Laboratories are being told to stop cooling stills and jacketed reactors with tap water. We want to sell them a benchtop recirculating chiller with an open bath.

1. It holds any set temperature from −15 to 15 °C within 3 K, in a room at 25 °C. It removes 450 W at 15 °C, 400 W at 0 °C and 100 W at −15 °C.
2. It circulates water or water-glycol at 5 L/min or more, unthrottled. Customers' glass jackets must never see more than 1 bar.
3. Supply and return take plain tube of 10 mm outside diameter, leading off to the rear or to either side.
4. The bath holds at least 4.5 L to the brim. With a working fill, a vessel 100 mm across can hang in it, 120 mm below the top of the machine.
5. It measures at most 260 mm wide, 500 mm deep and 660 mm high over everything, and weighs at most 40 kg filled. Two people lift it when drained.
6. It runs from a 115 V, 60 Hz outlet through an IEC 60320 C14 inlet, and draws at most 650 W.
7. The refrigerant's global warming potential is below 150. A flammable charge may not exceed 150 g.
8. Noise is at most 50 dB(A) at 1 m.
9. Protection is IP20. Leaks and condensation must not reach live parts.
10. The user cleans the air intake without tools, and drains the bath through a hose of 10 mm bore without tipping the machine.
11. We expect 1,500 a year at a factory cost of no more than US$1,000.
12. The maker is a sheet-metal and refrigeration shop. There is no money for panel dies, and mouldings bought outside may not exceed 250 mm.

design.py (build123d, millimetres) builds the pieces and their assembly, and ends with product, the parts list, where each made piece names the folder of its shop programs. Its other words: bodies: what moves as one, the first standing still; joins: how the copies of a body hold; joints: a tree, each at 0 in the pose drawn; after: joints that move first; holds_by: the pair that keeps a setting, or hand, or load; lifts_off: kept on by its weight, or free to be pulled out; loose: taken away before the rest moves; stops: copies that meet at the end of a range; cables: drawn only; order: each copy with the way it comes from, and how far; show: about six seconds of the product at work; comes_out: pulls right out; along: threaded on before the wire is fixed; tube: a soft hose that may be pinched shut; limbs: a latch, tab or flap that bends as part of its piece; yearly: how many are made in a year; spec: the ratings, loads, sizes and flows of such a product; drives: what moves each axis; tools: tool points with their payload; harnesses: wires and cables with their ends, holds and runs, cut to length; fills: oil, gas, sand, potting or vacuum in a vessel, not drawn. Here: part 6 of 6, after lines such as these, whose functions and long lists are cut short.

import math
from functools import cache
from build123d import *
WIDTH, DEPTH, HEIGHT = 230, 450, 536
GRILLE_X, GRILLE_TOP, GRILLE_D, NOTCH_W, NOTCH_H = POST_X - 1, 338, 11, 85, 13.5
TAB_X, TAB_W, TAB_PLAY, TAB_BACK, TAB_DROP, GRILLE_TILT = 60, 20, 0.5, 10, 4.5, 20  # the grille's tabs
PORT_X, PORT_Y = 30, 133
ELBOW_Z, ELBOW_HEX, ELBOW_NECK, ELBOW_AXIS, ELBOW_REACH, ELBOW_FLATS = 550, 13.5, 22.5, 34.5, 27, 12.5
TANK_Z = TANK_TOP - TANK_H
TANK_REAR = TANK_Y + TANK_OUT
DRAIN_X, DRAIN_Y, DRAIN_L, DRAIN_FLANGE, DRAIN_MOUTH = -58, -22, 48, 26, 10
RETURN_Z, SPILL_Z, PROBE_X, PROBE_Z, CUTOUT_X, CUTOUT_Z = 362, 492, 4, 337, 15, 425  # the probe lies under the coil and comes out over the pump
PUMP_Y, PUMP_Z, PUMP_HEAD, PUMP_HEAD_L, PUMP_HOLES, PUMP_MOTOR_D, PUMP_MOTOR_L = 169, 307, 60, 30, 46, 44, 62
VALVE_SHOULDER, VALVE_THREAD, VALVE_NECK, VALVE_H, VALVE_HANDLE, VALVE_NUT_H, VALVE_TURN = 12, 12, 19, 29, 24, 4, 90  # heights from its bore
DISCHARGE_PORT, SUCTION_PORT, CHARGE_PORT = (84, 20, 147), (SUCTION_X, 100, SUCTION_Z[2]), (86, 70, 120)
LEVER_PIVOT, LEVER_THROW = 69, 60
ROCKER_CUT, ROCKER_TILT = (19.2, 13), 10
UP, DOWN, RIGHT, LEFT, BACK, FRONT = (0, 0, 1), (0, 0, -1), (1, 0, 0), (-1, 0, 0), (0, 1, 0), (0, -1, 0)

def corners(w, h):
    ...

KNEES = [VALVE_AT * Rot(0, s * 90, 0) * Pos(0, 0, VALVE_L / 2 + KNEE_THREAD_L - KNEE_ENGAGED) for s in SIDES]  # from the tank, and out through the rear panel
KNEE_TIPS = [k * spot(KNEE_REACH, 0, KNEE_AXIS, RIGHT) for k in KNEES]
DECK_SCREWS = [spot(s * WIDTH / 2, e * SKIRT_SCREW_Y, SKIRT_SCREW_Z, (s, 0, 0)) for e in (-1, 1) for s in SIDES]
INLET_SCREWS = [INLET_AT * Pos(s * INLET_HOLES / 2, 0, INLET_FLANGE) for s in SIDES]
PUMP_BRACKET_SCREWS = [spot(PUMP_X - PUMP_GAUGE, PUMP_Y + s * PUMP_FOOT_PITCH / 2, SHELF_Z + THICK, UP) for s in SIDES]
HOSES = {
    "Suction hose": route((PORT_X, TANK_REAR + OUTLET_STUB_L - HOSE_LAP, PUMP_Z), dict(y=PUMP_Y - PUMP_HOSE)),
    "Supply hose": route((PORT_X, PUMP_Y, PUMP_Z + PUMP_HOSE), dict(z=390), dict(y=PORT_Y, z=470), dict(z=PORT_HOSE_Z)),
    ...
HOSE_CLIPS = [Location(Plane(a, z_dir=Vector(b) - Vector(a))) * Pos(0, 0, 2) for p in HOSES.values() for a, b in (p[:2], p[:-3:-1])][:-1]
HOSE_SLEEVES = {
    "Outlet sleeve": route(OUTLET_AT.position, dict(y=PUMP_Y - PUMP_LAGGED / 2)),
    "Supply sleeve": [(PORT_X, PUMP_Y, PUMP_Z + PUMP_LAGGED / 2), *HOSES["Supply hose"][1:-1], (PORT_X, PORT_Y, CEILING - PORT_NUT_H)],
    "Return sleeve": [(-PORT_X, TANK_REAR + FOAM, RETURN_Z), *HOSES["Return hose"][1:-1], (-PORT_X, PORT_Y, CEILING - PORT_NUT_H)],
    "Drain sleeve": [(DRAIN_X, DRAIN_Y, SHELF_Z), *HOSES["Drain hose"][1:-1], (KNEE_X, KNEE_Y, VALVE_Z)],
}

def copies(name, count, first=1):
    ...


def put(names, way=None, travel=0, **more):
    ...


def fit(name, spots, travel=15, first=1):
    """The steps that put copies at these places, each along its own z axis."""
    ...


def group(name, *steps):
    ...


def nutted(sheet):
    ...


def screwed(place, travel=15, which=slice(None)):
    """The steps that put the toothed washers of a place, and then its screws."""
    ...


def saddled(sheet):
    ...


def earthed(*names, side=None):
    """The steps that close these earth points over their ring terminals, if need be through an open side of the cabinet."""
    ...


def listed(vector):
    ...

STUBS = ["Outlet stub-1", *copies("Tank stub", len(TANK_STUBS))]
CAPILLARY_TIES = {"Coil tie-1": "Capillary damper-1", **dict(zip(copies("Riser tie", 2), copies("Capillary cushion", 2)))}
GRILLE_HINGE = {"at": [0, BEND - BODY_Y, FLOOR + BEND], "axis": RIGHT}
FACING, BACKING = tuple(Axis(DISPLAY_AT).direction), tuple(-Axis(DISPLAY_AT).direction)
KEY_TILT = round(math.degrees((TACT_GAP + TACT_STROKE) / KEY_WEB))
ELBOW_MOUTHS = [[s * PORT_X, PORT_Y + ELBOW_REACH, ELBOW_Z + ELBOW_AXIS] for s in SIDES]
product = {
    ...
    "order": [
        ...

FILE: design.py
        put("@pump", BACK, 80),
        *fit("Pump bracket lock washer", PUMP_BRACKET_SCREWS, 70),
        *fit("Pump bracket screw", PUMP_BRACKET_SCREWS, 70),

        group("drain valve", put(["Drain valve-1", "Drain ball-1"]), *fit("Drain elbow", KNEES)),  # with thread sealant
        group("rear panel", *nutted("Rear panel"), *saddled("Rear panel"), put(copies("Earth stud", 3), BACK, 20), put(copies("Earth star washer", 3), FRONT, 15),
              put(copies("Mains inlet nut", 2), FRONT, 4), put("Mains inlet-1", BACK, 30), *fit("Mains inlet screw", INLET_SCREWS),
              put("@drain valve", FRONT, 25), put("Drain nut-1", BACK, 20), put("Drain handle-1", BACK, 10), put("Drain handle screw-1", BACK, 15)),
        put("@rear panel", BACK, 40),
        *screwed("Rear panel"),
        *screwed("Shelf", which=slice(2, 4)),
        put(list(CAPILLARY_TIES), in_place="tied"),
        *earthed("inlet", "loom", side=RIGHT),
        *earthed("bay"),
        group("switch plate", put("Switch plate-1"), put(["Rocker housing-1", "Rocker-1"], RIGHT, 25), put("Port blank-1", LEFT, 25)),
        put("@switch plate", RIGHT, 30),  # it covers the breaker's terminal screws
        *screwed("Switch plate"),
        group("control board", put("Control board-1"), put("Display-1", FACING, 10)),
        group("controller", put("Bezel-1"), put("Overlay-1", FACING, 20), put("Keypad-1", BACKING, 25), put("@control board", BACKING, 25), put(copies("Control board screw", 4), BACKING, 15)),
        group("fascia", *nutted("Fascia"), put("@controller", FRONT, 35), put("Bezel clamp-1", BACKING, 30), put(copies("Bezel screw", 2), BACKING, 15)),
        put("@fascia", FRONT, 35),
        *screwed("Fascia"),
        *screwed("Fascia top"),

        group("deck", put("Deck-1"), put(["Deck earth stud-1", *copies("Rim stud", 4)], DOWN, 10), put(copies("Rim stop nut", 4), DOWN, 15),
              put("Port tray-1", UP, 25), put(copies("Port washer", 2), UP, 10), put(copies("Port stub", 2), UP, 40), put(copies("Port nut", 2), DOWN, 35), put(copies("Port cuff", 2), DOWN, 35),
              put(copies("Thread tape", 2), in_place="wound"), *[put([f"Elbow nut-{k}", f"Elbow body-{k}"], UP, 15) for k in (1, 2)]),
        put(["Supply hose-1", "Return hose-1"], in_place="threaded"),
        put("@deck", UP, 40),
        *[put(f"Rim nut-{k}", path=[[0, 0, -10], [0, 20 * j, 0], [50 * i, 0, 0], [0, 0, -10], [40 * i, 0, 0]]) for k, (i, j) in enumerate(corners(2, 2), 1)],  # in under the skirt, tightened with a cranked ring spanner
        put(copies("Rim wrap", 4), in_place="wound"),
        put(["Spill hose-1", "Drain hose-1", "Drip hose-1"], in_place="threaded"),
        put(copies("Hose clip", len(HOSE_CLIPS))[2:], in_place="threaded"),  # closed rings: each comes in on its hose, and is slid to its place and pinched here
        *earthed("bond", "deck", side=RIGHT),
        put([f"{name}-1" for name in HOSE_SLEEVES][1:], in_place="opened"),  # slit, and glued shut once the joints have proved tight
        group("right panel", put("Right panel-1"), *[put(half, LEFT, 25) for half in copies("Recess collar", 2)]),
        put("@right panel", path=[[0, 0, -14], [40, 0, 0]]),
        put("Left panel-1", path=[[0, 0, -14], [-40, 0, 0]]),
        *screwed("Side"),
        *fit("Deck screw", DECK_SCREWS),
        put("Service cover-1", BACK, 20),
        *screwed("Cover", 25),
        group("grille", put("Grille-1"), put(copies("Filter rail", 2), BACK, 15), put("Air filter-1", UP, GRILLE_TOP)),
        put("@grille", turn={**GRILLE_HINGE, "angle": 10}, path=[[0, 0, 10], [0, -30, 0]]),
        group("lid", put("Lid plate-1"), put("Lid plug-1", DOWN, 10), put("Lid cover-1", UP, 10), put("Lid handle-1", UP, 10), put(copies("Handle screw", 2), DOWN, 30)),
        put("@lid", UP, 20),
    ],
    "show": [
        {"move": {"lid": 100, "grille": GRILLE_TILT, "breaker": LEVER_THROW, "drain": VALVE_TURN}, "seconds": 1},
        {"move": {"filter": 150, "outlet elbow": -90, "inlet elbow": 90, "drain": 0}, "seconds": 0.8},
        {"move": {"filter": 0, "lid": 0}, "seconds": 0.8},
        {"move": {"grille": 0}, "seconds": 0.5},
        {"move": {"breaker": 0, "pump switch": 2 * ROCKER_TILT}, "seconds": 0.4},
        {"move": {"run key": KEY_TILT}, "seconds": 0.15},
        {"move": {"run key": 0}, "seconds": 0.15},
        {"move": {"fan": 2160, "pump": 2880}, "seconds": 2.2, "steady": True},
    ],
    "spec": {
        "size": [WIDTH, DEPTH, 592],
        "grams": 36000,
        "volts": 115, "watts": 550, "bar": 0.75, "range_c": [-20, 20], "rpm": 3600, "ip": 20,
        "meets": ["water", "ethylene glycol"],
        "wetted": ["Tank wall-1", "Tank back-1", "Evaporator-1", "Coil strap-1", "Drain boss-1", "Drain valve-1", "Probe boss-1", "Probe-1", "Probe seal-1", "Pump head-1", "Pump motor-1", "Pump impeller-1",
                   "Drain ball-1", *copies("Drain elbow", 2), *STUBS, *copies("Port stub", 2), *copies("Elbow nut", 2), *copies("Elbow body", 2), *[f"{name}-1" for name in HOSES]],
        "mates": [*[[f"Elbow body-{k}", "push-in socket for 10 mm tube", at, BACK] for k, at in enumerate(ELBOW_MOUTHS, 1)],
                  *[[stub, "G1/2"] for stub in copies("Port stub", 2)]],
        "flows": [{"of": "water", "bar": 0.75, "in": [PORT_X, TANK_REAR + 2, PUMP_Z], "out": [PORT_X, PORT_Y + ELBOW_REACH - 2, ELBOW_Z + ELBOW_AXIS], "bore": 7},
                  {"of": "water", "bar": 0.75, "in": [-PORT_X, PORT_Y + ELBOW_REACH - 2, ELBOW_Z + ELBOW_AXIS], "out": [-PORT_X, TANK_REAR + 2, RETURN_Z], "bore": 7},
                  {"of": "water", "bar": 0.05, "in": [DRAIN_X, DRAIN_Y, TANK_Z - 5], "out": listed((KNEE_TIPS[1] * Pos(0, 0, -2)).position), "open": {"drain": VALVE_TURN}, "shut": {"drain": 0}, "bore": 7},
                  {"of": "propane", "bar": 17, "in": list(DISCHARGE_PORT), "out": list(SUCTION_PORT), "bore": 0.9}],
        "loads": [{"in": "Hairpin-1", "bar": 25}, {"in": "Evaporator-1", "bar": 25}, {"in": "Accumulator-1", "bar": 25}],
    },
}
